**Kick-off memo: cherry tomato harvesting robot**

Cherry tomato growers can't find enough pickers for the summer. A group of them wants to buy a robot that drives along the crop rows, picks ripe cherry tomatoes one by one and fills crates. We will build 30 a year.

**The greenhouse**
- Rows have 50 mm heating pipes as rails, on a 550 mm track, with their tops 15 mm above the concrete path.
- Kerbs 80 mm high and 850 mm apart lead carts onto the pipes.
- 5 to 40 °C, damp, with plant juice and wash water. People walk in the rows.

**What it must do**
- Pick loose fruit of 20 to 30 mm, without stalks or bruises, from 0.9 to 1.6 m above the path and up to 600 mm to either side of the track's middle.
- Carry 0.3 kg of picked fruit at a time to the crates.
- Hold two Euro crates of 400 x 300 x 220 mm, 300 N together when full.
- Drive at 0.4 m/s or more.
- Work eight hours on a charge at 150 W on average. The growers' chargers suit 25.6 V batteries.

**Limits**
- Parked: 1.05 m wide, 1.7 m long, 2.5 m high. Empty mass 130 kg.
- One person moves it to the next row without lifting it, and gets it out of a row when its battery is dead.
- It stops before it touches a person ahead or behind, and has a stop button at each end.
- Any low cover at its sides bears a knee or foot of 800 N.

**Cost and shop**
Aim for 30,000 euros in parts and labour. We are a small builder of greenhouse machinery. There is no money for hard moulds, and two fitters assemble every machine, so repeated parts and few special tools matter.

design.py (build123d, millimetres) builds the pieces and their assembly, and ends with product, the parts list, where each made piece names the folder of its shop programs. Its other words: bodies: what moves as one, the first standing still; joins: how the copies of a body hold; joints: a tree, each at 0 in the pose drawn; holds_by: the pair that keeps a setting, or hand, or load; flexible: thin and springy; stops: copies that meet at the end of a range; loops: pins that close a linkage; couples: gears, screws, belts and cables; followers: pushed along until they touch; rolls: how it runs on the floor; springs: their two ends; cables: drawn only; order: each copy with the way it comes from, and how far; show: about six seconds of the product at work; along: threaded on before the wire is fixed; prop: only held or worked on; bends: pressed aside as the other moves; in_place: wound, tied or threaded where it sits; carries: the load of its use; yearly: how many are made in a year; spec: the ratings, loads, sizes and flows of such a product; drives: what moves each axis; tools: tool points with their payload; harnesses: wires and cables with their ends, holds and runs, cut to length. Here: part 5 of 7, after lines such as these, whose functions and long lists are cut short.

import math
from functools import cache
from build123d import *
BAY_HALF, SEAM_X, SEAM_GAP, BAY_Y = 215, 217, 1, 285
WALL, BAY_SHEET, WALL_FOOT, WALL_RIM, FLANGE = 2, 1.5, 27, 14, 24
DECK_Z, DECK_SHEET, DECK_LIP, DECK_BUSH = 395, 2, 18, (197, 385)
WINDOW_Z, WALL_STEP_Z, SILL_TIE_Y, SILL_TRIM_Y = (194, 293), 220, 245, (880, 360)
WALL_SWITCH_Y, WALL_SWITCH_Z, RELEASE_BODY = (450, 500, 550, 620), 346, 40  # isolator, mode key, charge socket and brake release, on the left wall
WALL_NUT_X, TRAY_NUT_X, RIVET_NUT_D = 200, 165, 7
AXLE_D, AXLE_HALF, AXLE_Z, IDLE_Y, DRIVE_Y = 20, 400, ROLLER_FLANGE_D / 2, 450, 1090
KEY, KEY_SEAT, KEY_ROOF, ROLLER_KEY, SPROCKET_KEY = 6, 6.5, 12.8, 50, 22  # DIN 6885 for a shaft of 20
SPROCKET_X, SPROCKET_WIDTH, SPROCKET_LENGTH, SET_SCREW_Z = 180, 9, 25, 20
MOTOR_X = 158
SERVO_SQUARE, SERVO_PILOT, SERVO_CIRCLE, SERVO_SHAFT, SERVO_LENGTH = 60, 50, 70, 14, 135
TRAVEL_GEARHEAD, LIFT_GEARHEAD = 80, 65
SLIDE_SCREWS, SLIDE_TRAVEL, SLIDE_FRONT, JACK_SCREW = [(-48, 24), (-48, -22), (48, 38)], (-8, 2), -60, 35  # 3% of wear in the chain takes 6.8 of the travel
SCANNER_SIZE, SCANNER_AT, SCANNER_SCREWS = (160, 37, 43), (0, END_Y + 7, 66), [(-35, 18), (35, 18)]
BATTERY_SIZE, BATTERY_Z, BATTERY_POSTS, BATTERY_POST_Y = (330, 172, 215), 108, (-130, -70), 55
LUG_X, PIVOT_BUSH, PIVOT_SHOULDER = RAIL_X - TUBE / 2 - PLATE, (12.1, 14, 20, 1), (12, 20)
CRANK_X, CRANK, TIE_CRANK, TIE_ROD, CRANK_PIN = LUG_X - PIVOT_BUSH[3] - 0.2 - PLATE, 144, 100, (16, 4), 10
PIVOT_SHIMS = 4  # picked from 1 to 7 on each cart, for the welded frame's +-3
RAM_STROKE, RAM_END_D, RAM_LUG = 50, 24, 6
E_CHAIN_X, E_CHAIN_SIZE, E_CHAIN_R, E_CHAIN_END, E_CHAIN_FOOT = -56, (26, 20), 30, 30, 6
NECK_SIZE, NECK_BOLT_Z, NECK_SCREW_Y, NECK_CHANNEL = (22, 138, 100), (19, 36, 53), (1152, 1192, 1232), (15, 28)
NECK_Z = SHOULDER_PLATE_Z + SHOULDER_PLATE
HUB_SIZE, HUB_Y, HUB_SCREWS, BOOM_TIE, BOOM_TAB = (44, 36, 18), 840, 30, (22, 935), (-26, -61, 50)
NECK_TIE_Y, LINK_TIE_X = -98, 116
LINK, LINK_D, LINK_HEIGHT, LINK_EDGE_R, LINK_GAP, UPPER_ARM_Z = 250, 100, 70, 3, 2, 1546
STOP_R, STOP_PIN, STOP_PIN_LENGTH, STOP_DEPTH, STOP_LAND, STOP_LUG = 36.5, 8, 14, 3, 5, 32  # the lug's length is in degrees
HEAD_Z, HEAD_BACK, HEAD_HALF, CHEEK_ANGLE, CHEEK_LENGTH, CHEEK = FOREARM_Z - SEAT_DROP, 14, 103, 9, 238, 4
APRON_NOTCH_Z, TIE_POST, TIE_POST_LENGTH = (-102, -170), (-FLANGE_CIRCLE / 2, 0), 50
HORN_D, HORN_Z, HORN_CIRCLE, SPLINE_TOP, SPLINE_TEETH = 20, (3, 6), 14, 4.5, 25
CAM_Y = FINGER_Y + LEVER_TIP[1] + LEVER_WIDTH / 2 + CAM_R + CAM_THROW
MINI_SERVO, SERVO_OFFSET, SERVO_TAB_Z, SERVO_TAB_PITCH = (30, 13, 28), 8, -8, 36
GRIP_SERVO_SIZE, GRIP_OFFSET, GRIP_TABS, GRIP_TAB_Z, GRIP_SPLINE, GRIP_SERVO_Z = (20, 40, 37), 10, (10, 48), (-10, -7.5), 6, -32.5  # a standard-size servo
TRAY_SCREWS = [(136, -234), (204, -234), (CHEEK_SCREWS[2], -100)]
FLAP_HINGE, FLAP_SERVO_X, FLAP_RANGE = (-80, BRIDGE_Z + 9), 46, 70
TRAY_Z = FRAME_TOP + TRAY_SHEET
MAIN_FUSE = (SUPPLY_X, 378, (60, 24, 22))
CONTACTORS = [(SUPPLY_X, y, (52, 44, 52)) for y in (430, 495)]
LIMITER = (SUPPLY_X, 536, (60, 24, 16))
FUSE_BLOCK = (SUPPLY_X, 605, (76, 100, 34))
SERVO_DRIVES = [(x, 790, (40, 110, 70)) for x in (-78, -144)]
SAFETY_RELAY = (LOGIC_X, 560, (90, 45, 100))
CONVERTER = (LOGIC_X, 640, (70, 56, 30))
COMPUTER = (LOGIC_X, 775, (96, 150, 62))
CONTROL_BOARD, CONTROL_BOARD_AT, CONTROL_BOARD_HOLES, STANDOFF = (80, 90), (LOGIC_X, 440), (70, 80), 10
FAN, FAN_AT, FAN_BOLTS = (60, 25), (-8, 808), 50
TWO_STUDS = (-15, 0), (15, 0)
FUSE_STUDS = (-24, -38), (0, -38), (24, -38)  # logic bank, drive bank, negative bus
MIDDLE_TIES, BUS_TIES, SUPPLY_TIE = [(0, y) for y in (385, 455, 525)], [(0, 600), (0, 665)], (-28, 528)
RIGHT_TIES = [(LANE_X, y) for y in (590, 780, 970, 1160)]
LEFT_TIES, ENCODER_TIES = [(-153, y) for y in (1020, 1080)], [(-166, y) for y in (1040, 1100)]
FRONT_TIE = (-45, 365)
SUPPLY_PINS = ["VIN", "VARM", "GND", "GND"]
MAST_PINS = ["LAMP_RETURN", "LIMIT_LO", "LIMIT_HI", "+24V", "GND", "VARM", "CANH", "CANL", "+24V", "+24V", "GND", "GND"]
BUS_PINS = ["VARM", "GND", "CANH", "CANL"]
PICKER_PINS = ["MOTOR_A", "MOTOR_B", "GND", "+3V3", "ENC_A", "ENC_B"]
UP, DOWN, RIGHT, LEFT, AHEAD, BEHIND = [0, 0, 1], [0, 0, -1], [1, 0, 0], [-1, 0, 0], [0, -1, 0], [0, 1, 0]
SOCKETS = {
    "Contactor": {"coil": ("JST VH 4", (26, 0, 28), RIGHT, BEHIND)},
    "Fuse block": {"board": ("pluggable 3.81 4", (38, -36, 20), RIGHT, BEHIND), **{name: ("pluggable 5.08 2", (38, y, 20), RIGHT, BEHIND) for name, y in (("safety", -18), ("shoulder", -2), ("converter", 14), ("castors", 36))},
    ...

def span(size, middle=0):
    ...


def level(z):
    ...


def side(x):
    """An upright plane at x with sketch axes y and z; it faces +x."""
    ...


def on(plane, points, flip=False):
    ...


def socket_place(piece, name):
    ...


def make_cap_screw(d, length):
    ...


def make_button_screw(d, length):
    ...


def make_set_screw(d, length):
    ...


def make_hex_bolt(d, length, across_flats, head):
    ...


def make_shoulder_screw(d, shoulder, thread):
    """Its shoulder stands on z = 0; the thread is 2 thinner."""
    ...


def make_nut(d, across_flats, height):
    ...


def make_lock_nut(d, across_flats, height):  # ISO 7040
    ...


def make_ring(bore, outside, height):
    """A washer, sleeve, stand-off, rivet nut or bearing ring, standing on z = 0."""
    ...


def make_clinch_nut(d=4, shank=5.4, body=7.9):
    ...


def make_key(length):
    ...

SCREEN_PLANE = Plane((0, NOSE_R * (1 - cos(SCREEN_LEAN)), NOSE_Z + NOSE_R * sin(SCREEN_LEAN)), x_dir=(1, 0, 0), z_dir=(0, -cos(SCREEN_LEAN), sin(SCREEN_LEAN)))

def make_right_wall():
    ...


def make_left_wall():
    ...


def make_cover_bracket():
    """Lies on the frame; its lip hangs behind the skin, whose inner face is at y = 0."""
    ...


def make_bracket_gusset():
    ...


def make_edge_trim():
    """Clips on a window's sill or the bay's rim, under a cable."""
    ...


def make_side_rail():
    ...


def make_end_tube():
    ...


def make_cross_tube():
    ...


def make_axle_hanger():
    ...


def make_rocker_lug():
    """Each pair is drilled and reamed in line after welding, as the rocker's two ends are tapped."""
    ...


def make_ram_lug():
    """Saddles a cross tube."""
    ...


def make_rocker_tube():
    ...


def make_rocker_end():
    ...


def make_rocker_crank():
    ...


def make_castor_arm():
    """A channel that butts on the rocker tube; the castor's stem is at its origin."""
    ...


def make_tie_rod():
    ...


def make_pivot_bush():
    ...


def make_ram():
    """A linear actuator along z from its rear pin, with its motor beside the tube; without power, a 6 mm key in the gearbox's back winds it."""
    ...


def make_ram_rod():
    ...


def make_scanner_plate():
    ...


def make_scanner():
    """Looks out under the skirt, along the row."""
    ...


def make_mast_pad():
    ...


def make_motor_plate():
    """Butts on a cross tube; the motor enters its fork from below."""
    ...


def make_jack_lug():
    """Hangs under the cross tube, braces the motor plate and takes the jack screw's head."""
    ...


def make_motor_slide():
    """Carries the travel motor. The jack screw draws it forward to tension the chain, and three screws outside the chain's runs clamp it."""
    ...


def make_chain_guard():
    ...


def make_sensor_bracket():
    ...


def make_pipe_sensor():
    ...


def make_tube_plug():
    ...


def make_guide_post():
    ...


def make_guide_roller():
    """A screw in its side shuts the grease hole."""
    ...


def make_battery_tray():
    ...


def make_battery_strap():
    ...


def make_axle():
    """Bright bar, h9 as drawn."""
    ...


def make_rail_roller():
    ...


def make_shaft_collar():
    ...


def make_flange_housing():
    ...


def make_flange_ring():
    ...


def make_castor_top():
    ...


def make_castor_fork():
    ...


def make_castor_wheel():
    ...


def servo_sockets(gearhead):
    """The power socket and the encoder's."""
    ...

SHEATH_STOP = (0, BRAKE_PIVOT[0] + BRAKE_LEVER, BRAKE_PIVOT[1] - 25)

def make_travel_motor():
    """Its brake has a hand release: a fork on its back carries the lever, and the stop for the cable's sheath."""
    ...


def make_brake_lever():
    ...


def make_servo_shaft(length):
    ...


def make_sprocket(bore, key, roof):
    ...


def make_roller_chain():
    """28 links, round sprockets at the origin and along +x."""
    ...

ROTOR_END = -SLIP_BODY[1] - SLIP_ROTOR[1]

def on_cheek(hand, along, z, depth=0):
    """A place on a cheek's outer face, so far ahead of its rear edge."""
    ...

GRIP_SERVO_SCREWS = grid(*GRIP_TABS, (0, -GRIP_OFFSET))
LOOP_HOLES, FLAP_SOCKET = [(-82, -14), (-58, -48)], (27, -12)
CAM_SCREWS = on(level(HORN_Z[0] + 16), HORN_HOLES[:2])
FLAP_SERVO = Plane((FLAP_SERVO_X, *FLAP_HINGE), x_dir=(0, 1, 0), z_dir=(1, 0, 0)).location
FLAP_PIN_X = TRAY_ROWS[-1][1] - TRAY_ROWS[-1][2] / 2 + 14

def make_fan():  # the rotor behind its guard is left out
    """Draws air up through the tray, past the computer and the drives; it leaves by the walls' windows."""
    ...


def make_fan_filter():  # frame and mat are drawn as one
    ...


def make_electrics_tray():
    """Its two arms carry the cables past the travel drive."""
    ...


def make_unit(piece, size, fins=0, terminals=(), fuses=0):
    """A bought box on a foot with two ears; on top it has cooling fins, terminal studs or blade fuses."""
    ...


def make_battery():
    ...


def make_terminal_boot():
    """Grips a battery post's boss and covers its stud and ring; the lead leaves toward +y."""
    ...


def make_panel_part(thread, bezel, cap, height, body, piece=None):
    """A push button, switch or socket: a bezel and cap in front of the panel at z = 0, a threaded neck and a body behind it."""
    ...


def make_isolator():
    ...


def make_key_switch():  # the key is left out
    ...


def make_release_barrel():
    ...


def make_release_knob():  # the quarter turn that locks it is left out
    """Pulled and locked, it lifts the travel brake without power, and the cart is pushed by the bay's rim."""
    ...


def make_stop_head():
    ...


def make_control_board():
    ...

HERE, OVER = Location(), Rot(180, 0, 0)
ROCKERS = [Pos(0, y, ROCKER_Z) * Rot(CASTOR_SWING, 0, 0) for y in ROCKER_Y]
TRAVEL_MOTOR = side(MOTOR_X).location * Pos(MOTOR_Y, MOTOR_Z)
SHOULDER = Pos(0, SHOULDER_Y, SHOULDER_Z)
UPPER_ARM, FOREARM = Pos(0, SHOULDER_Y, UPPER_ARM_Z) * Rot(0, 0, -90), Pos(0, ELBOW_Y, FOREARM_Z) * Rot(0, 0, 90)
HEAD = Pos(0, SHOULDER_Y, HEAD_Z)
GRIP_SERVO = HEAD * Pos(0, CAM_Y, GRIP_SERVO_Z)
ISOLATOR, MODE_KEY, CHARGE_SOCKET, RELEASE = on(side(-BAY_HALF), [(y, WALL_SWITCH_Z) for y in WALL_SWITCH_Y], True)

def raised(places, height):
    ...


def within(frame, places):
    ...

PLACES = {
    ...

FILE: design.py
    "Finger servo screw": within(GRIP_SERVO, on(level(GRIP_TAB_Z[1]), GRIP_SERVO_SCREWS)),
    "Servo horn": [GRIP_SERVO],
    "Flap servo": [HEAD * FLAP_SERVO],
    "Flap servo output": raised([HEAD * FLAP_SERVO], -5.9),
    "Flap servo screw": within(HEAD * FLAP_SERVO, on(level(SERVO_TAB_Z + 1.5), [(x, 0) for x in span(SERVO_TAB_PITCH, -SERVO_OFFSET)])),
    "Finger cam": [GRIP_SERVO],
    "Cam screw, thread lock": within(GRIP_SERVO, CAM_SCREWS),
    "Cam pin": [HEAD * Pos(0, CAM_Y, -STOP_DEPTH) * OVER],
    "Tray": [HEAD],
    "Tray insert": [HEAD * on_cheek(1, *at, CHEEK) for at in TRAY_SCREWS],
    "Tray screw": [HEAD * on_cheek(1, *at) for at in TRAY_SCREWS],
    "Flap": [HEAD],
    "Horn screw, thread lock": raised([HEAD * FLAP_SERVO], 6.5) + raised([GRIP_SERVO], HORN_Z[1]),
    "Flap pin": within(HEAD, on(side(FLAP_PIN_X - 12), [FLAP_HINGE])),
}

PITCHES = {3: 0.5, 4: 0.7, 5: 0.8, 6: 1}


def xyz(vector):
    return [round(v, 4) + 0 for v in vector]


def axis_of(place):
    return xyz(place.z_axis.direction)


def copies(*pieces):
    return [f"{piece}-{k + 1}" for piece in pieces for k in range(len(PLACES[piece]))]


def some(piece, *numbers):
    return [f"{piece}-{k}" for k in numbers]


def place_of(copy):
    piece, _, number = copy.rpartition("-")
    return PLACES[piece][int(number) - 1]


def joined(these, those, how):
    """Joins these copies, in equal shares, to those."""
    return [[copy, those[k * len(those) // len(these)], how] for k, copy in enumerate(these)]


def put(what, way=None, travel=100):
    return {"put": [what] if isinstance(what, str) else what, **({"from": way, "travel": travel} if way else {})}


def axially(what, travel=45, sense=1):
    """Steps that bring each copy in along its own axis."""
    ways = {}
    for copy in copies(what) if isinstance(what, str) else what:
        ways.setdefault(tuple(sense * v + 0 for v in axis_of(place_of(copy))), []).append(copy)
    return [put(names, list(way), travel) for way, names in ways.items()]


def group(name, steps, way, travel):
    return [{"group": name, "steps": steps}, put("@" + name, way, travel)]


def tapped(d, places, depth):
    return [{"male": False, "d": d, "pitch": PITCHES[d], "from": xyz(at.position), "to": xyz((at * Pos(0, 0, -depth)).position)} for at in places]


def neck(d, pitch, z0, z1, male=True):
    return [{"male": male, "d": d, "pitch": pitch, "from": [0, 0, z0], "to": [0, 0, z1]}]


def hinge(name, carrier, body, place, limits=None):
    return {"name": name, "type": "hinge", "on": carrier, "moves": body, "at": xyz(place.position), "axis": axis_of(place), **({"range": list(limits)} if limits else {})}


def axle_steps(k):
    sprocket = [*axially("Sprocket key"), put("Axle sprocket-1", RIGHT, 260), *axially(["Hub set screw, thread lock-1"])] if k == 2 else []
    return [put(f"Axle-{k}"), *sprocket, *axially(some("Shaft collar", 4 * k - 3, 4 * k - 2), 220), *axially(some("Roller key", 2 * k - 1, 2 * k)),
            *axially(some("Rail roller", 2 * k - 1, 2 * k), 220), *axially(some("Shaft collar", 4 * k - 1, 4 * k), 120)]


def rocker_steps(k):
    pair, swivel = (2 * k - 1, 2 * k), axis_of(ROCKERS[0])
    return [put(f"Rocker tube-{k}"), put(f"Rocker crank-{k}", RIGHT), put(f"Rocker end-{k}", LEFT), put(some("Castor arm", *pair), swivel),
            *[put([f"Castor {part}-{n}" for part in ("plate", "fork", "wheel")], [-v for v in swivel]) for n in pair], put(some("Castor nut", *pair), swivel)]


def end_wall_steps(k):
    blocks = [step for n, hand in enumerate(("Right", "Left")) for step in group(f"{hand} corner {k}", [put(f"{hand} corner block-{k}"), *axially([f"Corner insert-{2 * k - 1 + n}"])], BEHIND if k == 2 else AHEAD, 60)]
    return [put(f"End wall-{k}"), *axially(copies("End wall nut")[4 * k - 4 : 4 * k]), *blocks, *axially(copies("Corner block screw")[4 * k - 4 : 4 * k])]


def spindle_steps(joint):
    return [*group(f"{joint} spindle", [put(f"{joint} spindle-1"), put(f"{joint} dowel-1", DOWN, 50), put(f"{joint} dowel-2", UP, 50)], DOWN, 50), put(f"{joint} seal-1", DOWN, 50)]


def slip_stator(k):
    return [f"Slip ring-{k}", *some("Slip ring screw, nylon patch", 2 * k - 1, 2 * k)]


def slip_rotor(k):
    return [f"Slip ring rotor-{k}", f"Slip ring driver-{k}"]


def slip_ring_steps(k):
    return [*group(f"slip ring {k}", [put([f"Slip ring-{k}", f"Slip ring rotor-{k}"]), put(f"Slip ring driver-{k}", DOWN)], UP, 70), *axially(slip_stator(k)[1:])]


def link_steps(link, joint, k):
    cartridge = [put(f"{joint} housing-1"), put(copies(f"{joint} bearing outer ring", f"{joint} bearing inner ring"), UP, 40), put(f"{joint} stop pin-1", DOWN, 50), *spindle_steps(joint)]
    return [put(f"{link}-1"), *group(f"{joint} bearing unit", cartridge, DOWN, 50), put(f"{joint} bearing shim-1", UP), put([f"{joint} actuator-1", f"{joint} output-1"], UP),
            *axially(f"{joint} actuator screw", 90), *slip_ring_steps(k), *axially(f"{link} tie mount", 90)]


def finger_steps(hand, k):
    (outward, inward), ends = (LEFT, RIGHT) if k == 1 else (RIGHT, LEFT), range(4 * k - 3, 4 * k + 1)
    rollers = [step for name in ("Nose", "Knee") for step in group(f"{name.lower()} {k}", [put(f"{name} roller-{k}"), put(f"{name} pin-{k}", UP)], inward, 40)]
    glide = [*axially(some("Glide insert", 2 * k - 1, 2 * k)), *axially([f"Glide plate-{k}"]), *axially(some("Glide screw", 2 * k - 1, 2 * k))]
    return [put(f"{hand} finger-1"), *glide, put(f"Drive roller-{k}", outward, 40), put(f"Belt shaft-{k}", UP, 150), *axially([f"Roller set screw, thread lock-{k}"], 70),
            *rollers, *axially(some("Nose washer", *ends)), *axially(some("Nose screw, thread lock", *ends)), put(f"Picking belt-{k}", DOWN, 130)]


def finger_body(hand, k):
    """A finger with its half of the pieces that both have."""
    shared = [copies(piece) for piece in ("Nose pin", "Knee pin", "Nose washer", "Nose screw, thread lock", "Glide plate", "Glide insert", "Glide screw", "Picking belt")]
    return [f"{hand} finger-1", *[copy for both in shared for copy in both[(k - 1) * len(both) // 2 : k * len(both) // 2]]]


def hood_steps(hand, k):
    return [put(f"{hand} hood-1"), *axially(copies("Hood insert")[4 * k - 4 : 4 * k], 120), *axially([f"Row camera-{k}", f"Lamp-{k}"], 30, -1), *axially(copies("Ear screw")[4 * k - 4 : 4 * k], 120)]


def belt_bearing(k):
    return [f"Belt bearing outer ring-{k}", f"Belt bearing inner ring-{k}"]


# ---- Wiring
def plug(copy, name="all", **words):
    piece = copy.rpartition("-")[0]
    at = place_of(copy) * socket_place(piece, name)
    return {"on": copy, "by": SOCKETS[piece][name][0], "at": xyz(at.position), "out": axis_of(at), "row": xyz(at.x_axis.direction), **words}


def terminal(copy, by, at, out, **words):
    """A ring, screw terminal or lead at a point of the piece; out is in the product's frame."""
    return {"on": copy, "by": by, "at": spot(place_of(copy), *at), "out": out, **words}


def stud(copy, unit, at, out, stacked=0):
    return terminal(copy, "ring M6", (*at, unit[2][2] + 1.5 * stacked), out, row=UP)


def spot(frame, *point):
    return xyz((frame * Pos(*point)).position)


def tray_tie(at, bundle, along=BEHIND):
    return {"tie": "Electrics tray-1", "at": [*at, TRAY_Z + bundle / 2], "along": along}


def mount_tie(copy, bundle, **words):
    return {"tie": copy, "at": spot(place_of(copy), 0, 0, 5 + bundle / 2), "along": xyz(place_of(copy).x_axis.direction), **words}


def braided(*way):
    return {"via": list(way), "cover": "braid"}


def heavy_lead(name, net, start, end, *way, size="6 mm2", amps=20):
    return {"name": name, "after": WALLS_ON, "ends": {"a": start, "b": end}, "runs": [["a", *way, "b"]], "wires": [[net, "a.1", "b.1", size + (" black" if net == "GND" else " red"), amps]]}


def supply_pair(name, net, size, amps, start, end, *way):
    return {"name": name, "after": WALLS_ON, "ends": {"a": start, "b": end}, "runs": [["a", *way, "b"]], "wires": [[net, "a.1", "b.1", f"{size} red", amps], ["GND", "a.2", "b.2", f"{size} black", amps]]}


def bus_link(name, start, end, way, **holds):
    return {"name": name, "after": WALLS_ON, "ends": {"a": start, "b": end}, "holds": holds, "runs": [{"via": ["a", *way, "b"], "cover": "twisted"}],
            "wires": [["CANH", "a.1", "b.1", "AWG24 yellow", 0.05], ["CANL", "a.2", "b.2", "AWG24 green", 0.05]]}


def one_cable(name, after, start, end, way, cable, **holds):
    return {"name": name, "after": after, "ends": {"a": start, "b": end}, "holds": holds, "runs": [["a", *way, "b"]], "cables": [{"from": "a", "to": "b", **cable}]}


def cores(*kinds):
    return [[net, str(pin), str(pin), colour, amps] for pin, (net, colour, amps) in enumerate(kinds, 1)]


def unit_lead(name, after, start, ref, way, cover, kinds, **holds):
    return {"name": name, "after": after, "ends": {"a": start, "b": {"board": "Head board-1", "ref": ref}}, "holds": holds, "runs": [{"via": ["a", *way, "b"], "cover": cover}],
            "wires": [[net, f"a.{pin}", f"b.{pin}", f"AWG26 flex {colour}", amps] for net, pin, _, colour, amps in cores(*kinds)]}


def motor_ends(motor, k, gearhead, power_way, encoder_way):
    power, encoder = servo_sockets(gearhead)
    return {"drive": plug(f"Servo drive-{k}", "motor"), "motor": terminal(f"{motor} motor-1", "M17 8", power, UP, exit=power_way),
            "input": plug(f"Servo drive-{k}", "encoder"), "encoder": terminal(f"{motor} motor-1", "M12 8", encoder, UP, exit=encoder_way)}


def feed(net, start, pins, end, amps):
    """A supply pair of the arm, from those pins to the first two of the next unit."""
    return [[name, f"{start}.{pin}", f"{end}.{k}", f"AWG18 flex {colour}", amps] for k, (name, pin, colour) in enumerate(zip((net, "GND"), pins, ("red", "black")), 1)]


def can_pair(start, pins, end, to=(3, 4)):
    return {"kind": "2x0.14 twisted-pair robot cable for CAN, 120 ohm", "d": 2.4, "from": start, "to": end,
            "cores": [[net, str(a), str(b), colour, 0.05] for net, a, b, colour in zip(BUS_PINS[2:], pins, to, ("yellow", "green"))]}


def relay_cable(kind, unit, first, kinds):
    """Four cores from a scanner or stop button to pins of the safety relay."""
    return {"kind": kind, "d": 3.8, "from": unit, "to": "relay", "cores": [[net, pin, str(first + int(pin) - 1), *rest] for net, pin, _, *rest in cores(*kinds)]}


def scanner_lead(k):
    return terminal(f"Scanner-{k}", "lead", (0, 7 - SCANNER_SIZE[1], SCANNER_SIZE[2]), UP)


def scanner_cable(k, first):
    return relay_cable("4x0.14 sensor cable", "scanner", first, [("VSAFE", "brown", 0.12), ("GND", "blue", 0.12), (f"OSSD{k}A", "black", 0.01), (f"OSSD{k}B", "white", 0.01)])


def rotor_lead(k):
    return terminal(f"Slip ring rotor-{k}", "lead", (0, 0, ROTOR_END), DOWN, row=RIGHT, pitch=1.2)


def link_harness(link, joint, k, after, starts, runs, amps):
    """From the ends "bus" and "video", or from one that has both, to a link's actuator and the slip ring on it."""
    frame, (bus, video) = place_of(f"{link}-1"), (list(starts)[n] for n in (0, -1))
    return {"name": link, "after": after, "ends": {**starts, "actuator": plug(f"{joint} actuator-1"), "ring": plug(f"Slip ring-{k}", "bus"), "coax": plug(f"Slip ring-{k}", "video")},
            "holds": {"tie": mount_tie(f"{link} tie mount-1", ARM_BUNDLE)},
            "runs": [*runs, ["tie", 90, "actuator"], ["tie", 115, "coax"], ["actuator", 90, spot(frame, LINK - 68, -16, 34), "ring"]],
            "wires": [*feed("VARM", bus, (1, 2), "actuator", amps[0]), *feed("VARM", "actuator", (5, 6), "ring", amps[1])],
            "cables": [{"from": video, "to": "coax", **CAMERA_COAX}, can_pair(bus, (3, 4), "actuator"), can_pair("actuator", (7, 8), "ring")]}


def forearm_plugs(out, mates):
    """The two plug pairs over the forearm's bottom lid, where it parts from the elbow."""
    return {name: {"on": "Forearm-1", "by": by, "at": spot(FOREARM, 56, y, 18), "out": out, "row": RIGHT, "mates": f"{mates}.{name}", "after": FOREARM_ON} for name, by, y in (("bus", "Micro-Fit 2x2", -15), ("video", "SMA", 15))}


WALLS_ON, FOREARM_OPEN, FOREARM_ON, BOOM_ON = "Wall foot screw-6", "Forearm tie mount-1", "Elbow flange screw-4", "Boom screw, thread lock-4"
SERVO_CABLES = [  # each screen ends on pin 7 by its drain wire, and all round in the shells of the metal plugs
    {"kind": "4x1.5 + 2x0.34 screened servo cable with drain wire", "d": 8, "from": "drive", "to": "motor",
     "cores": cores(("U", "brown 1.5 mm2", 8), ("V", "black 1.5 mm2", 8), ("W", "grey 1.5 mm2", 8), ("FE", "green-yellow 1.5 mm2", 0), ("BRAKE+", "red 0.34 mm2", 0.3), ("BRAKE-", "blue 0.34 mm2", 0.3), ("SCREEN", "bare 0.34 mm2", 0))},
    {"kind": "6x0.14 twisted-pair screened encoder cable with drain wire", "d": 5, "from": "input", "to": "encoder",
     "cores": cores(("VENC", "brown", 0.15), ("ENC_GND", "white", 0.15), ("CLOCK+", "green", 0.02), ("CLOCK-", "yellow", 0.02), ("DATA+", "grey", 0.02), ("DATA-", "pink", 0.02), ("SCREEN", "bare", 0))},
]
CAMERA_COAX = {"kind": "torsion-rated robot micro coax", "d": 1.13, "amps": 0.3}
SERVO_LEAD = ("GND", "brown", 0.7), ("+5V", "red", 0.7)
PIPE_CABLE = {net: {"kind": "3x0.14 sensor cable", "d": 3, "cores": cores(("+24V", "brown", 0.02), ("GND", "blue", 0.02), (net, "black", 0.01))} for net in ("PIPE_FRONT", "PIPE_REAR")}
MAST_BUNDLE, ARM_BUNDLE, REAR_BUNDLE = 7.5, 5.4, 7.4
BOOM_PLUG = {"on": "Camera boom-1", "by": "XT30", "at": [-10, 975, NECK_Z + WALL + 3], "row": BEHIND}
RELEASE_WAY = [(spot(RELEASE, 0, 0, -RELEASE_BODY), RIGHT), ([-105, 700, 340], BEHIND), ([-106, 915, 285], [0, 0.6, -0.8]), ([-118, 944, 210], DOWN), (spot(TRAVEL_MOTOR, *SHEATH_STOP), RIGHT)]

# Rails
#   FUSED   battery, 25.6 V, through the 30 A main fuse; the charge socket joins here, so the battery charges with the isolator off.
#   VBAT    FUSED through the isolator, to the logic bank: converter 5 A; castor ram 5 A; control board with its lamps 2 A; safety relay with scanners and contactor coils (VSAFE) 2 A.
#   VDRIVE  VBAT through two contactors in series, which nothing bridges, and then the inrush limiter, to the drive bank: travel 15 A, lift 15 A, shoulder (VSHOULDER) 7.5 A, and elbow, wrist and head (VARM) 7.5 A.
#           Each arm circuit takes 3.9 A at its drives' ratings, under 10 A at their peaks, and loses 3% on its AWG18 pair.
#   VRAM    the castor ram's 5 A circuit, through the safety relay's own contact.
#   +12V    converter, 8 A, for the computer, which feeds the fan, the screen by USB-C and the camera hub. The power button starts it and shuts it down.
#   VCAMERAS  the computer's 2 A outlet, for the hub and three cameras: 7 W, 0.6 A, and 2% lost on its AWG22 pair. The coax up the mast carries only video.
#   +5V     head board, 2 A, for both servos, which move in turn. Each board makes its own 3.3 V.
# Drives and sensors
#   Travel and lift motors: Servo drive-1 and -2, each by one screened cable for phases and brake and one for the encoder. The travel drive limits its motor to 12 N m at the output. With the head below z 780 the lift's drive limits it to 250 mm/s and 120 N downward.
#   Shoulder and elbow, with their brakes and encoders, and wrist: drivers in the actuators. Supply, CAN and video cross each of the three joints by a slip ring, so no cable twists.
#   Castor ram: its own driver, on the computer's second CAN port.
#   Picker motor and encoder: bridge U4 of the head board, J2. Finger and flap servos: its J3 and J4.
#   Pipe sensors, one ahead of each axle: control board, J3 and J4. Limit switches and lamps: its J2, by the Mast harness.
# Stops
#   A stop button and a scanner at each end: two channels each to the safety relay. STOP_OK falls at once and all axes ramp down; 0.5 s later the relay takes STO from both servo drives
#   and drops both contactors, which cuts the drive bank and closes all four brakes (stop category 1). It restarts only through the mirror contacts of both contactors.
#   A scanner's stop doesn't latch: the relay restarts by itself once both fields have been clear for 2 s. It leaves VRAM on, so the castors are worked from the console.
#   A button's stop latches. The ram then sets the cart down on its braked rollers, and VRAM is cut after 7 s. The start button clears the latch whatever the scanners see.
#   The mode key, at SET_UP, mutes both scanners; the drives are then live only while the start button is held. A pulled brake release keeps the drive bank off.
HARNESSES = [
    heavy_lead("Battery plus", "CELLS", terminal("Battery-1", "ring M8", (BATTERY_POSTS[0], BATTERY_POST_Y, BATTERY_SIZE[2] + 5), BEHIND, row=UP), stud("Main fuse-1", MAIN_FUSE, TWO_STUDS[0], AHEAD), 185, [-130, 338, 305], [-130, 334, 220]),
    heavy_lead("Battery minus", "GND", terminal("Battery-1", "ring M8", (BATTERY_POSTS[1], BATTERY_POST_Y, BATTERY_SIZE[2] + 5), BEHIND, row=UP), stud("Fuse block-1", FUSE_BLOCK, FUSE_STUDS[2], AHEAD), 305, [-68, 380, 300], [-74, 490, 262], [-88, 536, 232]),
    heavy_lead("Fuse to isolator", "FUSED", stud("Main fuse-1", MAIN_FUSE, TWO_STUDS[1], RIGHT), terminal("Isolator-1", "screw", (-5, 0, -45), RIGHT, mm2=10, amps=50), 240, [-68, 380, 220], [-105, 425, 325]),
    heavy_lead("Isolator to contactor", "VBAT", terminal("Isolator-1", "screw", (5, 0, -45), RIGHT, mm2=10, amps=50), stud("Contactor-1", CONTACTORS[0], TWO_STUDS[0], AHEAD), 185, [-130, 450, 315], [-130, 395, 248]),
    heavy_lead("Logic feed", "VBAT", stud("Contactor-1", CONTACTORS[0], TWO_STUDS[0], LEFT, 1), stud("Fuse block-1", FUSE_BLOCK, FUSE_STUDS[0], AHEAD), 160, [-166, 455, 232], [-152, 510, 234]),
    heavy_lead("Contactor link", "VLINK", stud("Contactor-1", CONTACTORS[0], TWO_STUDS[1], BEHIND), stud("Contactor-2", CONTACTORS[1], TWO_STUDS[1], AHEAD), 44),
    heavy_lead("Limiter feed", "VSWITCHED", stud("Contactor-2", CONTACTORS[1], TWO_STUDS[0], LEFT), stud("Inrush limiter-1", LIMITER, TWO_STUDS[0], LEFT), 90, [-168, 515, 202]),
    heavy_lead("Drive feed", "VDRIVE", stud("Inrush limiter-1", LIMITER, TWO_STUDS[1], RIGHT), stud("Fuse block-1", FUSE_BLOCK, FUSE_STUDS[1], AHEAD), 110, [-72, 532, 200], [-90, 527, 222], [-113, 535, 212]),
    heavy_lead("Charge plus", "FUSED", stud("Main fuse-1", MAIN_FUSE, TWO_STUDS[1], AHEAD, 1), terminal("Charge socket-1", "screw", (-5, 0, -28), RIGHT, mm2=6, amps=30), 425, [-100, 336, 225], [-100, 370, 330], [-95, 450, 370], [-125, 535, 350], amps=10),
    heavy_lead("Charge minus", "GND", stud("Fuse block-1", FUSE_BLOCK, FUSE_STUDS[2], RIGHT, 1), terminal("Charge socket-1", "screw", (5, 0, -28), RIGHT, mm2=6, amps=30), 255, [-48, 567, 235], [-100, 562, 325], amps=10),
    supply_pair("Travel supply", "VTRAVEL", "2.5 mm2", 10, plug("Fuse block-1", "travel"), plug("Servo drive-1", "supply"), 64),
    supply_pair("Lift supply", "VLIFT", "2.5 mm2", 10, plug("Fuse block-1", "lift"), plug("Servo drive-2", "supply"), 62),
    {
        "name": "Travel motor", "after": WALLS_ON, "ends": motor_ends("Travel", 1, TRAVEL_GEARHEAD, [-1, -0.6, 0], BEHIND),
        "runs": [["drive", 125, "motor"], ["input", 235, [-78, 950, 212], [-50, 1015, 182], "encoder"]], "cables": SERVO_CABLES,
    },
    {
        "name": "Lift motor", "after": WALLS_ON, "ends": motor_ends("Lift", 2, LIFT_GEARHEAD, AHEAD, AHEAD),
        "holds": {**{f"t{k}": tray_tie(at, 8) for k, at in enumerate(LEFT_TIES, 1)}, **{f"e{k}": tray_tie(at, 5) for k, at in enumerate(ENCODER_TIES, 1)}},
        "runs": [["drive", 175, "t1", 60, "t2", 290, "motor"], ["input", 175, "e1", 60, "e2", 265, "encoder"]], "cables": SERVO_CABLES,
    },
    one_cable("Front pipe sensor", WALLS_ON, terminal("Pipe sensor-2", "lead", (0, 0, 56), UP), {"board": "Control board-1", "ref": "J3", "keyed": "label"}, [340, [-265, 315, 180], [-214, 350, 204], [-130, 356, 174], "t", 175, [10, 372, 200], [55, 395, 225]],
              PIPE_CABLE["PIPE_FRONT"], t=tray_tie(FRONT_TIE, 3, RIGHT)),
    supply_pair("Converter supply", "VCONV", "1.5 mm2", 3, plug("Fuse block-1", "converter", keyed="coding pin"), plug("Converter-1", "in"), 116),

    supply_pair("Computer supply", "+12V", "1.5 mm2", 5, plug("Converter-1", "out", keyed="coding pin"), plug("Computer-1", "supply", keyed="coding pin"), 135, [14, 695, 194]),
    supply_pair("Fan", "VFAN", "AWG22", 0.2, plug("Computer-1", "fan"), terminal("Fan-1", "lead", (-27, 14, FAN[1]), UP, row=BEHIND, pitch=1.8), 90, [-15, 823, 224]),
    bus_link("Bus to lift", plug("Computer-1", "bus"), plug("Servo drive-2", "in"), [290, [-10, 750, 225], [-60, 695, 242], [-140, 695, 235]]),
    bus_link("Bus to travel", plug("Servo drive-2", "out"), plug("Servo drive-1", "in"), [80, [-111, 708, 225]]),
    bus_link("Bus to board", plug("Servo drive-1", "out"), {"board": "Control board-1", "ref": "J5"}, [135, [-40, 700, 205], "t1", 66, "t2", 195, [22, 545, 180], [62, 495, 215]], t1=tray_tie(BUS_TIES[1], 3), t2=tray_tie(BUS_TIES[0], 3)),
    {
        "name": "Board supply", "after": WALLS_ON,
        "ends": {"fuses": plug("Fuse block-1", "board"), "board": {"board": "Control board-1", "ref": "J1"}},
        "holds": {"t": tray_tie(SUPPLY_TIE, 4.5)},
        "runs": [["fuses", 72, "t", 165, [-5, 490, 200], [40, 472, 228], "board"]],
        "wires": [[net, f"fuses.{k}", f"board.{k}", *size] for k, (net, size) in enumerate(zip(SUPPLY_PINS, (("AWG22 red", 1.3), ("AWG18 red", 3.9), ("AWG22 black", 1.3), ("AWG18 black", 3.9))), 1)],
    },
    {
        "name": "Stop circuit", "after": WALLS_ON,
        "ends": {"relay": plug("Safety relay-1"), "fuses": plug("Fuse block-1", "safety", keyed="coding pin"), "board": {"board": "Control board-1", "ref": "J6"}, "coil1": plug("Contactor-1", "coil"), "coil2": plug("Contactor-2", "coil"),
                 "start": plug("Start button-1", keyed="blue wires"), "power": plug("Power button-1", keyed="grey wires"), "stop": plug("Emergency stop-1"), "computer": plug("Computer-1", "power", keyed="grey wires"), "scanner": scanner_lead(1)},
        "holds": {**{f"t{k}": tray_tie(at, bundle) for k, (at, bundle) in enumerate(zip(MIDDLE_TIES, (7, 7.5, 8.5)), 1)},
                  "wall": {"tie": "Right wall-1", "at": [BAY_HALF - BAY_SHEET / 2, SILL_TIE_Y, WINDOW_Z[0] + 3.7], "along": AHEAD}, "nose": mount_tie("Frame tie mount-1", 7.4)},
        "runs": [["relay", 125, [10, 575, 210], [-8, 565, 185], "t3", 71, "t2", 71, "t1"], ["t2", 110, [-25, 428, 188], "coil1"], ["t3", 115, [-25, 493, 180], "coil2"], ["t3", 160, [12, 480, 188], [38, 445, 220], "board"],
                 braided("t1", 330, [20, 342, 185], [150, 332, 205], [205, 305, 200], "wall", 195, [195, 160, 192], "nose"),
                 ["nose", 470, [68, 120, 210], [72, 115, 300], [95, 135, 400], [114, 195, 495], "stop"], ["nose", 205, [25, 110, 200], "power"], ["nose", 240, [-10, 115, 205], "start"], ["nose", 165, [50, 118, 176], [8, 106, 155], "scanner"],
                 ["t3", 210, [8, 590, 215], [50, 660, 225], "computer"], ["fuses", 115, "t3"]],
        "wires": [["VSAFE", "fuses.1", "relay.1", "AWG22 red", 0.7], ["GND", "fuses.2", "relay.2", "AWG22 black", 0.7], ["STOP_OK", "relay.13", "board.1", "AWG24 white", 0.01],
                  ["DRIVES_ON", "relay.14", "board.2", "AWG24 pink", 0.01], *[[net, f"computer.{k}", f"power.{k}", "AWG24 grey", 0.01] for k, net in enumerate(("POWER_KEY", "KEY_RETURN"), 1)],
                  *[[net, f"relay.{k + 2}", f"stop.{k}", "AWG24 orange", 0.05] for k, net in enumerate(("S11", "S12", "S21", "S22"), 1)],
                  *[[*link, "AWG22 blue", 0.05] for link in (("S33", "relay.7", "start.1"), ("RESET", "start.2", "coil1.3"), ("MIRROR", "coil1.4", "coil2.3"), ("S34", "coil2.4", "relay.8"))],
                  *[[f"K{k}{pole}", f"relay.{6 + 2 * k + pin}", f"coil{k}.{pin}", "AWG22 violet", 0.15] for k in (1, 2) for pin, pole in enumerate("+-", 1)]],
        "cables": [scanner_cable(1, 15)],
    },
    {
        "name": "Torque off", "after": WALLS_ON,
        "ends": {"relay": plug("Safety relay-1", "drives"), **{f"drive{k}": plug(f"Servo drive-{k}", "sto", keyed="both carry the same signals") for k in (1, 2)}},
        "holds": {"y": {"at": [-70, 680, 255], "along": [-0.7, 0.7, 0]}},
        "runs": [braided("relay", 165, [0, 590, 255], "y"), ["y", 85, [-88, 702, 235], "drive1"], ["y", 120, [-135, 700, 225], "drive2"]],
        "wires": [[net, f"relay.{3 * k + pin - 3}", f"drive{k}.{pin}", f"AWG24 {colour}", 0.03] for k in (1, 2) for pin, (net, colour) in enumerate((("STO_A", "orange"), ("STO_B", "yellow"), ("GND", "black")), 1)],
    },
    {
        "name": "Rear", "after": WALLS_ON,
        "ends": {"relay": plug("Safety relay-1", "rear"), "board": {"board": "Control board-1", "ref": "J4", "keyed": "label"}, "stop": plug("Emergency stop-2"), "scanner": scanner_lead(2), "pipe": terminal("Pipe sensor-1", "lead", (0, 0, 56), UP)},
        "holds": {**{f"w{k}": mount_tie(f"Wall tie mount-{k + 2}", REAR_BUNDLE) for k in (1, 2, 3)}, "tail": mount_tie("Frame tie mount-2", 6)},
        "runs": [["relay", 190, [190, 590, 275], "w1", 241, "w2", 241, "w3", 255, [195, 1250, 270], [162, 1290, 195], "tail"], ["board", 415, [105, 405, 245], [170, 500, 310], [203, 640, 320], "w1"],
                 ["w3", 360, [203, 1265, 355], [190, 1290, 440], [125, 1285, 510], "stop"], ["tail", 230, [140, 1395, 155], [50, 1385, 148], "scanner"], ["tail", 195, [200, 1395, 175], [262, 1394, 155], "pipe"]],
        "cables": [scanner_cable(2, 1), relay_cable("4x0.14 control cable", "stop", 5, zip(("S41", "S42", "S51", "S52"), ("brown", "blue", "black", "white"), (0.05,) * 4)), {"from": "pipe", "to": "board", **PIPE_CABLE["PIPE_REAR"]}],
    },
    {
        "name": "Mode", "after": WALLS_ON,
        "ends": {"relay": plug("Safety relay-1", "mode", keyed="coding pin"), "key": plug("Mode key switch-1"), "release": terminal("Release barrel-1", "lead", (-10, 0, -32), AHEAD, row=UP, pitch=1.5)},
        "holds": {"y": {"at": [-70, 560, 335], "along": LEFT}},
        "runs": [braided("relay", 175, [40, 560, 325], "y"), ["y", 135, [-125, 510, 335], "key"], ["y", 140, [-150, 578, 342], "release"]],
        "wires": [*[[net, f"relay.{k}", f"key.{k}", "AWG24 white", 0.01] for k, net in enumerate(("S61", "RUN", "S71", "SET_UP"), 1)],
                  *[[net, f"relay.{k + 4}", f"release.{k}", "AWG24 brown", 0.01] for k, net in enumerate(("S81", "BRAKE_READY"), 1)]],
    },
    {
        "name": "Castor ram", "after": WALLS_ON,
        "ends": {"ram": terminal("Castor ram-1", "lead", (-60, 0, 44), LEFT, row=BEHIND, pitch=1.5), "fuses": plug("Fuse block-1", "castors", keyed="coding pin"), "relay": plug("Safety relay-1", "ram", keyed="coding pin"),
                 "computer": plug("Computer-1", "castors")},
        "holds": {"wall": mount_tie("Wall tie mount-6", 5.4)},
        "runs": [{"via": ["ram", 215, [205, 885, 235], [196, 810, 254], "wall"], "cover": "sleeve"}, ["wall", 125, [178, 790, 245], "computer"], ["wall", 345, [165, 684, 252], [20, 678, 242], [-35, 650, 205], "fuses"],
                 ["wall", 215, [170, 672, 262], [105, 640, 256], "relay"]],
        "wires": [[*link, f"AWG18 flex {colour}", 1.6] for *link, colour in (("VCASTORS", "fuses.1", "relay.1", "red"), ("VRAM", "relay.2", "ram.1", "red"), ("GND", "fuses.2", "ram.2", "black"))],
        "cables": [can_pair("computer", (1, 2), "ram")],
    },
    {
        "name": "Mast", "after": BOOM_ON,
        "ends": {"board": {"board": "Control board-1", "ref": "J2"}, "computer": plug("Computer-1", "cameras"), "shoulder": plug("Shoulder actuator-1", "in"), "hub": plug("Camera hub-1", "up"), "lamp1": plug("Lamp-1"), "lamp2": plug("Lamp-2"),
                 "fuses": plug("Fuse block-1", "shoulder", keyed="coding pin"), "arm": {**BOOM_PLUG, "out": RIGHT, "mates": "Boom.mast"}, "outlet": plug("Computer-1", "hub", keyed="yellow wire"), "inlet": plug("Camera hub-1", "supply", keyed="yellow wire"),
                 **{name: terminal(f"Limit switch-{k}", "lead", (2, -4, -14), DOWN, row=RIGHT, pitch=1.2) for k, name in ((1, "low"), (2, "high"))}},
        "holds": {**{f"t{k}": tray_tie(at, 8.1) for k, at in enumerate(RIGHT_TIES, 1)}, **{f"m{k}": mount_tie(f"Mast tie mount-{k}", MAST_BUNDLE if k < 5 else 3) for k in range(1, 10)},
                  **{name: {"tie": f"Chain end-{k}", "at": spot(place_of(f"Chain end-{k}"), 0, 6 + MAST_BUNDLE / 2, E_CHAIN_END + 9), "along": DOWN} for k, name in ((1, "fixed"), (2, "moving"))},
                  **{f"f{k}": mount_tie(f"Foot tie mount-{k}", bundle) for k, bundle in enumerate((8.1, MAST_BUNDLE, 3), 1)},
                  "neck": {"tie": "Neck-1", "at": spot(place_of("Neck-1"), 0, NECK_TIE_Y, NECK_SIZE[2] - NECK_CHANNEL[1] + MAST_BUNDLE / 2), "along": AHEAD},
                  "boom": {"tie": "Camera boom-1", "at": [*BOOM_TIE, NECK_Z + WALL + MAST_BUNDLE / 2], "along": AHEAD}},
        "runs": [braided("board", 180, [135, 485, 225], [160, 540, 185], "t1", 191, "t2", 191, "t3", 191, "t4"), ["computer", 115, "t3"], ["outlet", 140, "t3"], ["fuses", 400, [0, 600, 192], [120, 597, 192], [150, 660, 195], "t2"],
                 braided("t4", 150, [140, 1222, 198], "f1", 200, [-10, 1254, 197], [-52, 1285, 197], "f2", 285, [-58, 1392, 240], "m1", 351, "m2", 351, "m3", 331, "m4", 270, [-52, 1400, 1600], [-56, 1381, 1626], [-56, 1362, 1600], "fixed"),
                 {"via": ["fixed", 702, "moving"], "chain": True, "in": "Energy chain-1"},
                 braided("moving", 257, [-54, 1306, 1715], [-28, 1302, 1746], [0, 1280, 1745], "neck", 275, [30, 1110, 1732], [34, 1020, 1702], "boom"),
                 braided("neck", 235, [20, 1110, 1726], [28, 1030, 1700], [20, 998, 1688], "shoulder"), ["neck", 275, [38, 1110, 1732], [44, 1010, 1700], [32, 977, 1684], "arm"], ["boom", 58, "hub"], ["boom", 85, "inlet"], ["boom", 175, [35, 855, 1715], "lamp1"], ["boom", 195, [-25, 850, 1720], "lamp2"],
                 braided("f1", 116, [46, 1275, 197], "f3", 290, [64, 1385, 230], [58, 1360, 350], "m5", 401, "m6", 381, "m7", 381, "m8", 376, "m9", 104, [43, 1325, 2030], "high"), braided("m6", 107, [43, 1325, 896], "low")],
        "wires": [*feed("VSHOULDER", "fuses", (1, 2), "shoulder", 3.9), *feed("VARM", "board", (6, 12), "arm", 3.9),
                  ["VCAMERAS", "outlet.1", "inlet.1", "AWG22 flex yellow", 0.6], ["GND", "outlet.2", "inlet.2", "AWG22 flex black", 0.6],
                  *[[net, f"board.{pin}", f"{lamp}.{k}", f"AWG26 flex {colour}", 0.25] for lamp in ("lamp1", "lamp2") for k, (net, pin, colour) in enumerate((("+24V", 4, "orange"), ("LAMP_RETURN", 1, "grey")), 1)],
                  *[[MAST_PINS[pin - 1], f"board.{pin}", f"{switch}.{k}", f"AWG26 flex {colour}", 0.02] for switch, pins in (("low", (9, 5, 2)), ("high", (10, 11, 3))) for k, (pin, colour) in enumerate(zip(pins, ("brown", "blue", "black")), 1)]],
        "cables": [{"from": "computer", "to": "hub", **CAMERA_COAX, "amps": 0}, can_pair("board", (7, 8), "shoulder")],
    },
    {
        "name": "Boom", "after": BOOM_ON,
        "ends": {"shoulder": plug("Shoulder actuator-1", "out", keyed="label"), "hub": plug("Camera hub-1", "head"), "mast": {**BOOM_PLUG, "out": LEFT, "mates": "Mast.arm"},
                 "ring": plug("Slip ring-1", "bus", keyed="label"), "coax": plug("Slip ring-1", "video")},
        "holds": {"tab": {"tie": "Camera boom-1", "at": spot(place_of("Camera boom-1"), BOOM_TAB[0], BOOM_TAB[1] - ARM_BUNDLE / 2, BOOM_TAB[2]), "along": UP}},
        "runs": [["hub", 155, [-22, 960, 1688], "tab"], ["shoulder", 80, [-14, 998, 1682], [-28, 1008, 1688], "tab"], ["mast", 90, [-42, 985, 1675], [-34, 1010, 1688], "tab"],
                 ["tab", 100, [-14, 1018, 1740], [2, 1034, 1718], "ring"], ["tab", 75, [-20, 1020, 1734], [-9, 1030, 1716], "coax"]],
        "wires": feed("VARM", "mast", (1, 2), "ring", 3.9),
        "cables": [{"from": "hub", "to": "coax", **CAMERA_COAX}, can_pair("shoulder", (3, 4), "ring")],
    },
    link_harness("Upper arm", "Elbow", 2, "Shoulder flange screw-4", {"rotor": rotor_lead(1)}, [braided("rotor", 210, spot(SHOULDER, 0, 0, -26), spot(UPPER_ARM, 30, 0, 15), "tie")], (3.9, 1.6)),
    {
        "name": "Elbow leads", "after": FOREARM_ON, "ends": {"rotor": rotor_lead(2), **forearm_plugs(AHEAD, "Forearm")},
        "runs": [["rotor", 105, spot(FOREARM, 0, -2, 46), spot(FOREARM, 16, -12, 21), "bus"], ["rotor", 100, spot(FOREARM, 0, 3, 46), spot(FOREARM, 14, 12, 21), "video"]],
        "wires": feed("VARM", "rotor", (1, 2), "bus", 1.6),
        "cables": [{"from": "rotor", "to": "video", **CAMERA_COAX}, can_pair("rotor", (3, 4), "bus")],
    },
    link_harness("Forearm", "Wrist", 3, FOREARM_OPEN, forearm_plugs(BEHIND, "Elbow leads"), [["bus", 60, "tie"], ["video", 55, "tie"]], (1.6, 0.8)),
    {
        "name": "Head", "after": "Wrist flange screw-4",
        "ends": {"rotor": rotor_lead(3), "head": {"board": "Head board-1", "ref": "J1"}, "camera": plug("Head camera-1")},
        "holds": {"post": {"tie": "Tie post-1", "at": spot(HEAD, TIE_POST[0] + 3 + ARM_BUNDLE / 2, 0, -TIE_POST_LENGTH), "along": DOWN}},
        "runs": [braided("rotor", 80, "post"), ["post", 140, spot(HEAD, 0, -2, -76), spot(HEAD, 22, -3, -54), spot(HEAD, 48, -3, -34), "head"],
                 {"via": ["post", 440, *[spot(HEAD, *p) for p in ((-28, -4, -72), (-68, -12, -55), (*LOOP_HOLES[0], -87), (-92, -24, -135), (-101, -42, -180), (-92, -62, -193), (-76, -60, -160), (*LOOP_HOLES[1], -87), (-48, -36, -56))], "camera"], "cover": "conduit 3"}],
        "wires": feed("VARM", "rotor", (1, 2), "head", 0.8),
        "cables": [{"from": "rotor", "to": "camera", **CAMERA_COAX}, can_pair("rotor", (3, 4), "head")],
    },
    *[one_cable(f"{hand.capitalize()} camera", BOOM_ON, plug("Camera hub-1", hand), plug(f"Row camera-{k}"), [125, [s * 15, 745, 1710]], CAMERA_COAX) for hand, k, s in (("right", 1, 1), ("left", 2, -1))],
    unit_lead("Picker motor", "Wrist flange screw-4", terminal("Picker motor-1", "lead", (0, 12.2, -52), BEHIND, row=RIGHT, pitch=1.1), "J2", [100, spot(HEAD, 26, -40, -48), spot(HEAD, 48, -38, -42)], "twisted",
              zip(PICKER_PINS, ("red", "white", "black", "blue", "yellow", "green"), (0.6, 0.6, 0.02, 0.02, 0.01, 0.01))),
    unit_lead("Finger servo", "Finger servo screw-2", terminal("Finger servo-1", "lead", (GRIP_SERVO_SIZE[0] / 2, -4, -17), RIGHT, row=BEHIND, pitch=1.1), "J3", [36], "twisted", (*SERVO_LEAD, ("FINGER", "orange", 0.01))),
    unit_lead("Flap servo", "Stay screw-2", terminal("Flap servo-1", "lead", (-8, MINI_SERVO[1] / 2, -22), UP, row=RIGHT, pitch=1.1), "J4",
              [115, spot(HEAD, 45, -70, -215), "cheek", 205, *[spot(HEAD, *p) for p in ((94, 16, APRON_NOTCH_Z[1]), (108, 27, -132), (94, 16, APRON_NOTCH_Z[0]), (80, -20, -108))]], "sleeve", (*SERVO_LEAD, ("FLAP", "orange", 0.01)),
              cheek={"by": "glue", "on": "Right cheek-1", "at": xyz((HEAD * on_cheek(1, 35, -205, CHEEK + 1.8)).position), "along": [0.11, 0.7, 0.7]}),
    one_cable("Screen", "Screen plug-1", terminal("Screen plug-1", "USB-C", (6.5, 20, 0), xyz(SCREEN_PLANE.y_dir), on="Screen-1", drawn="Screen plug-1"), plug("Computer-1", "screen"),
              [600, [182, 92, 518], [220, 170, 568], [232, 310, 625], [224, 362, 684], [204, 372, 696], [191, 380, 665], [204, 385, 615], "bay", 165, "deck", 120, [203, 408, 342], "wall", 285, [160, 590, 295]],
              {"kind": "grey USB cable", "d": 4, "amps": 1.5}, bay=mount_tie("Wall tie mount-2", 4), wall=mount_tie("Wall tie mount-1", 4),
              deck={"by": "Cable bush-1", "at": [*DECK_BUSH, DECK_Z], "along": DOWN, "after": "Cable bush-1"}),
]

if __name__ == "__main__":
    assembly = Compound(children=[
        *[at * make_side_rail() for at in PLACES["Side rail"]],  # Side rail
        *[at * make_end_tube() for at in PLACES["End tube"]],  # End tube
        *[at * make_cross_tube() for at in PLACES["Cross tube"]],  # Cross tube
        *[at * make_axle_hanger() for at in PLACES["Axle hanger"]],  # Axle hanger
        *[at * make_rocker_lug() for at in PLACES["Rocker lug"]],  # Rocker lug
        *[at * make_ram_lug() for at in PLACES["Ram lug"]],  # Ram lug
        *[at * make_mast_pad() for at in PLACES["Mast pad"]],  # Mast pad
        *[at * make_motor_plate() for at in PLACES["Motor plate"]],  # Motor plate
        *[at * make_jack_lug() for at in PLACES["Jack lug"]],  # Jack lug
        *[at * make_sensor_bracket() for at in PLACES["Sensor bracket"]],  # Sensor bracket
        *[at * make_scanner_plate() for at in PLACES["Scanner plate"]],  # Scanner plate
        *[at * make_cover_bracket() for at in PLACES["Cover bracket"]],  # Cover bracket
        *[at * make_bracket_gusset() for at in PLACES["Bracket gusset"]],  # Bracket gusset
        *[at * make_clinch_nut(5, 6.4, 8.7) for at in PLACES["Cover nut"]],  # Cover nut
        *[at * make_battery_tray() for at in PLACES["Battery tray"]],  # Battery tray
        *[at * make_guide_post() for at in PLACES["Guide post"]],  # Guide post
        *[at * make_ring(5, RIVET_NUT_D, 11) for at in PLACES["Rivet nut"]],  # Rivet nut
        *[at * make_tube_plug() for at in PLACES["Tube plug"]],  # Tube plug
        *[at * make_guide_roller() for at in PLACES["Guide roller"]],  # Guide roller
        *[at * make_set_screw(3, 6) for at in PLACES["Grease screw"]],  # Grease screw
        *[at * make_ring(17, 30, 3) for at in PLACES["Guide washer"]],  # Guide washer
        *[at * make_hex_bolt(16, 30, 24, 10) for at in PLACES["Guide bolt, thread lock"]],  # Guide bolt, thread lock
        *[at * make_rocker_tube() for at in PLACES["Rocker tube"]],  # Rocker tube
        *[at * make_rocker_crank() for at in PLACES["Rocker crank"]],  # Rocker crank
        *[at * make_rocker_end() for at in PLACES["Rocker end"]],  # Rocker end
        *[at * make_castor_arm() for at in PLACES["Castor arm"]],  # Castor arm
        *[at * make_pivot_bush() for at in PLACES["Pivot bush"]],  # Pivot bush
        *[at * make_ring(PIVOT_BUSH[0], 18, PIVOT_SHIMS) for at in PLACES["Pivot shims"]],  # Pivot shims
        *[at * make_shoulder_screw(*PIVOT_SHOULDER, 16) for at in PLACES["Pivot screw, thread lock"]],  # Pivot screw, thread lock
        *[at * make_tie_rod() for at in PLACES["Tie rod"]],  # Tie rod
        *[at * make_shoulder_screw(CRANK_PIN, TIE_ROD[1] + 0.2, 10) for at in PLACES["Tie rod screw, thread lock"]],  # Tie rod screw, thread lock
        *[at * make_ram() for at in PLACES["Castor ram"]],  # Castor ram
        *[at * make_ram_rod() for at in PLACES["Castor ram rod"]],  # Castor ram rod
        *[at * make_shoulder_screw(CRANK_PIN, RAM_END_D + 1, 13) for at in PLACES["Ram pin"]],  # Ram pin
        *[at * make_lock_nut(8, 13, 6.8) for at in PLACES["Ram pin nut"]],  # Ram pin nut
        *[at * make_castor_top() for at in PLACES["Castor plate"]],  # Castor plate
        *[at * make_castor_fork() for at in PLACES["Castor fork"]],  # Castor fork
        *[at * make_castor_wheel() for at in PLACES["Castor wheel"]],  # Castor wheel
        *[at * make_lock_nut(12, 18, 10.8) for at in PLACES["Castor nut"]],  # Castor nut
        *[at * make_axle() for at in PLACES["Axle"]],  # Axle
        *[at * make_rail_roller() for at in PLACES["Rail roller"]],  # Rail roller
        *[at * make_key(ROLLER_KEY) for at in PLACES["Roller key"]],  # Roller key
        *[at * make_key(SPROCKET_KEY) for at in PLACES["Sprocket key"]],  # Sprocket key
        *[at * make_shaft_collar() for at in PLACES["Shaft collar"]],  # Shaft collar
        *[at * make_flange_housing() for at in PLACES["Axle bearing housing"]],  # Axle bearing housing
        *[at * make_flange_ring() for at in PLACES["Axle bearing ring"]],  # Axle bearing ring
        *[at * make_set_screw(6, 5) for at in PLACES["Ring set screw"]],  # Ring set screw
        *[at * make_ring(10.5, 20, 2) for at in PLACES["Bearing washer"]],  # Bearing washer
        *[at * make_cap_screw(10, 25) for at in PLACES["Bearing screw"]],  # Bearing screw
        *[at * make_travel_motor() for at in PLACES["Travel motor"]],  # Travel motor
        *[at * make_servo_shaft(SPROCKET_X + SPROCKET_LENGTH - MOTOR_X) for at in PLACES["Travel motor shaft"]],  # Travel motor shaft
        *[at * make_brake_lever() for at in PLACES["Brake lever"]],  # Brake lever
        *[at * make_motor_slide() for at in PLACES["Motor slide"]],  # Motor slide
        *[at * make_ring(6.4, 12, 1.6) for at in PLACES["Slide washer"]],  # Slide washer
        *[at * make_cap_screw(6, 20) for at in PLACES["Slide screw"]],  # Slide screw
        *[at * make_hex_bolt(5, JACK_SCREW, 8, 3.5) for at in PLACES["Jack screw"]],  # Jack screw
        *[at * make_sprocket(SERVO_SHAFT, 5, 9.3) for at in PLACES["Motor sprocket"]],  # Motor sprocket
        *[at * make_sprocket(AXLE_D, KEY, KEY_ROOF) for at in PLACES["Axle sprocket"]],  # Axle sprocket
        *[at * make_set_screw(5, 6) for at in PLACES["Hub set screw, thread lock"]],  # Hub set screw, thread lock
        *[at * make_roller_chain() for at in PLACES["Drive chain"]],  # Drive chain
        *[at * make_ring(5.3, 10, 1) for at in PLACES["Travel motor washer"]],  # Travel motor washer
        *[at * make_cap_screw(5, 16) for at in PLACES["Travel motor screw"]],  # Travel motor screw
        *[at * make_chain_guard() for at in PLACES["Chain guard"]],  # Chain guard
        *[at * make_button_screw(4, 8) for at in PLACES["Guard screw"]],  # Guard screw
        *[at * make_pipe_sensor() for at in PLACES["Pipe sensor"]],  # Pipe sensor
        *[at * make_nut(18, 24, 4) for at in PLACES["Sensor nut"]],  # Sensor nut
        *[at * make_scanner() for at in PLACES["Scanner"]],  # Scanner
        *[at * make_button_screw(5, 10) for at in PLACES["Scanner screw, nylon patch"]],  # Scanner screw, nylon patch
        *[at * make_battery() for at in PLACES["Battery"]],  # Battery
        *[at * make_terminal_boot() for at in PLACES["Terminal boot"]],  # Terminal boot
        *[at * make_battery_strap() for at in PLACES["Battery strap"]],  # Battery strap
        *[at * make_button_screw(5, 10) for at in PLACES["Strap screw"]],  # Strap screw
        *[at * make_electrics_tray() for at in PLACES["Electrics tray"]],  # Electrics tray
        *[at * make_button_screw(5, 10) for at in PLACES["Electrics tray screw"]],  # Electrics tray screw
        *[at * make_unit("Main fuse", MAIN_FUSE[2], terminals=TWO_STUDS) for at in PLACES["Main fuse"]],  # Main fuse
        *[at * make_unit("Contactor", CONTACTORS[0][2], terminals=TWO_STUDS) for at in PLACES["Contactor"]],  # Contactor
        *[at * make_unit("Inrush limiter", LIMITER[2], terminals=TWO_STUDS) for at in PLACES["Inrush limiter"]],  # Inrush limiter
        *[at * make_unit("Fuse block", FUSE_BLOCK[2], terminals=FUSE_STUDS, fuses=7) for at in PLACES["Fuse block"]],  # Fuse block
        *[at * make_unit("Servo drive", SERVO_DRIVES[0][2], fins=9) for at in PLACES["Servo drive"]],  # Servo drive
        *[at * make_unit("Safety relay", SAFETY_RELAY[2]) for at in PLACES["Safety relay"]],  # Safety relay
        *[at * make_unit("Converter", CONVERTER[2], fins=8) for at in PLACES["Converter"]],  # Converter
        *[at * make_unit("Computer", COMPUTER[2], fins=18) for at in PLACES["Computer"]],  # Computer
        *[at * make_clinch_nut() for at in PLACES["Unit nut"]],  # Unit nut
        *[at * make_fan() for at in PLACES["Fan"]],  # Fan
        *[at * make_fan_filter() for at in PLACES["Fan filter"]],  # Fan filter
        *[at * make_cap_screw(4, 30) for at in PLACES["Fan screw, thread lock"]],  # Fan screw, thread lock
        *[at * make_button_screw(4, 8) for at in PLACES["Unit screw, thread lock"]],  # Unit screw, thread lock
        *[at * make_control_board() for at in PLACES["Control board"]],  # Control board
        *[at * make_ring(3, 4.2, STANDOFF) for at in PLACES["Board standoff"]],  # Board standoff
        *[at * make_button_screw(3, 6) for at in PLACES["Control board screw"]],  # Control board screw
        *[at * make_isolator() for at in PLACES["Isolator"]],  # Isolator
        *[at * make_panel_part(22, 30, 24, 9, 28) for at in PLACES["Charge socket"]],  # Charge socket
        *[at * make_key_switch() for at in PLACES["Mode key switch"]],  # Mode key switch
        *[at * make_release_barrel() for at in PLACES["Release barrel"]],  # Release barrel
        *[at * make_release_knob() for at in PLACES["Release knob"]],  # Release knob
        *[at * make_panel_part(19, 22, 16, 3, 36, "Start button") for at in PLACES["Start button"]],  # Start button
        *[at * make_panel_part(19, 22, 16, 3, 36, "Power button") for at in PLACES["Power button"]],  # Power button
        *[at * make_panel_part(22, 40, 36, 8, 46, "Emergency stop") for at in PLACES["Emergency stop"]],  # Emergency stop
        *[at * make_stop_head() for at in PLACES["Emergency stop head"]],  # Emergency stop head
        *[at * make_nut(19, 22, 3) for at in PLACES["Button nut"]],  # Button nut
        *[at * make_nut(22, 26, 4) for at in PLACES["Panel nut"]],  # Panel nut
        *[at * make_right_wall() for at in PLACES["Right wall"]],  # Right wall
        *[at * make_left_wall() for at in PLACES["Left wall"]],  # Left wall
        *[at * make_edge_trim() for at in PLACES["Edge trim"]],  # Edge trim
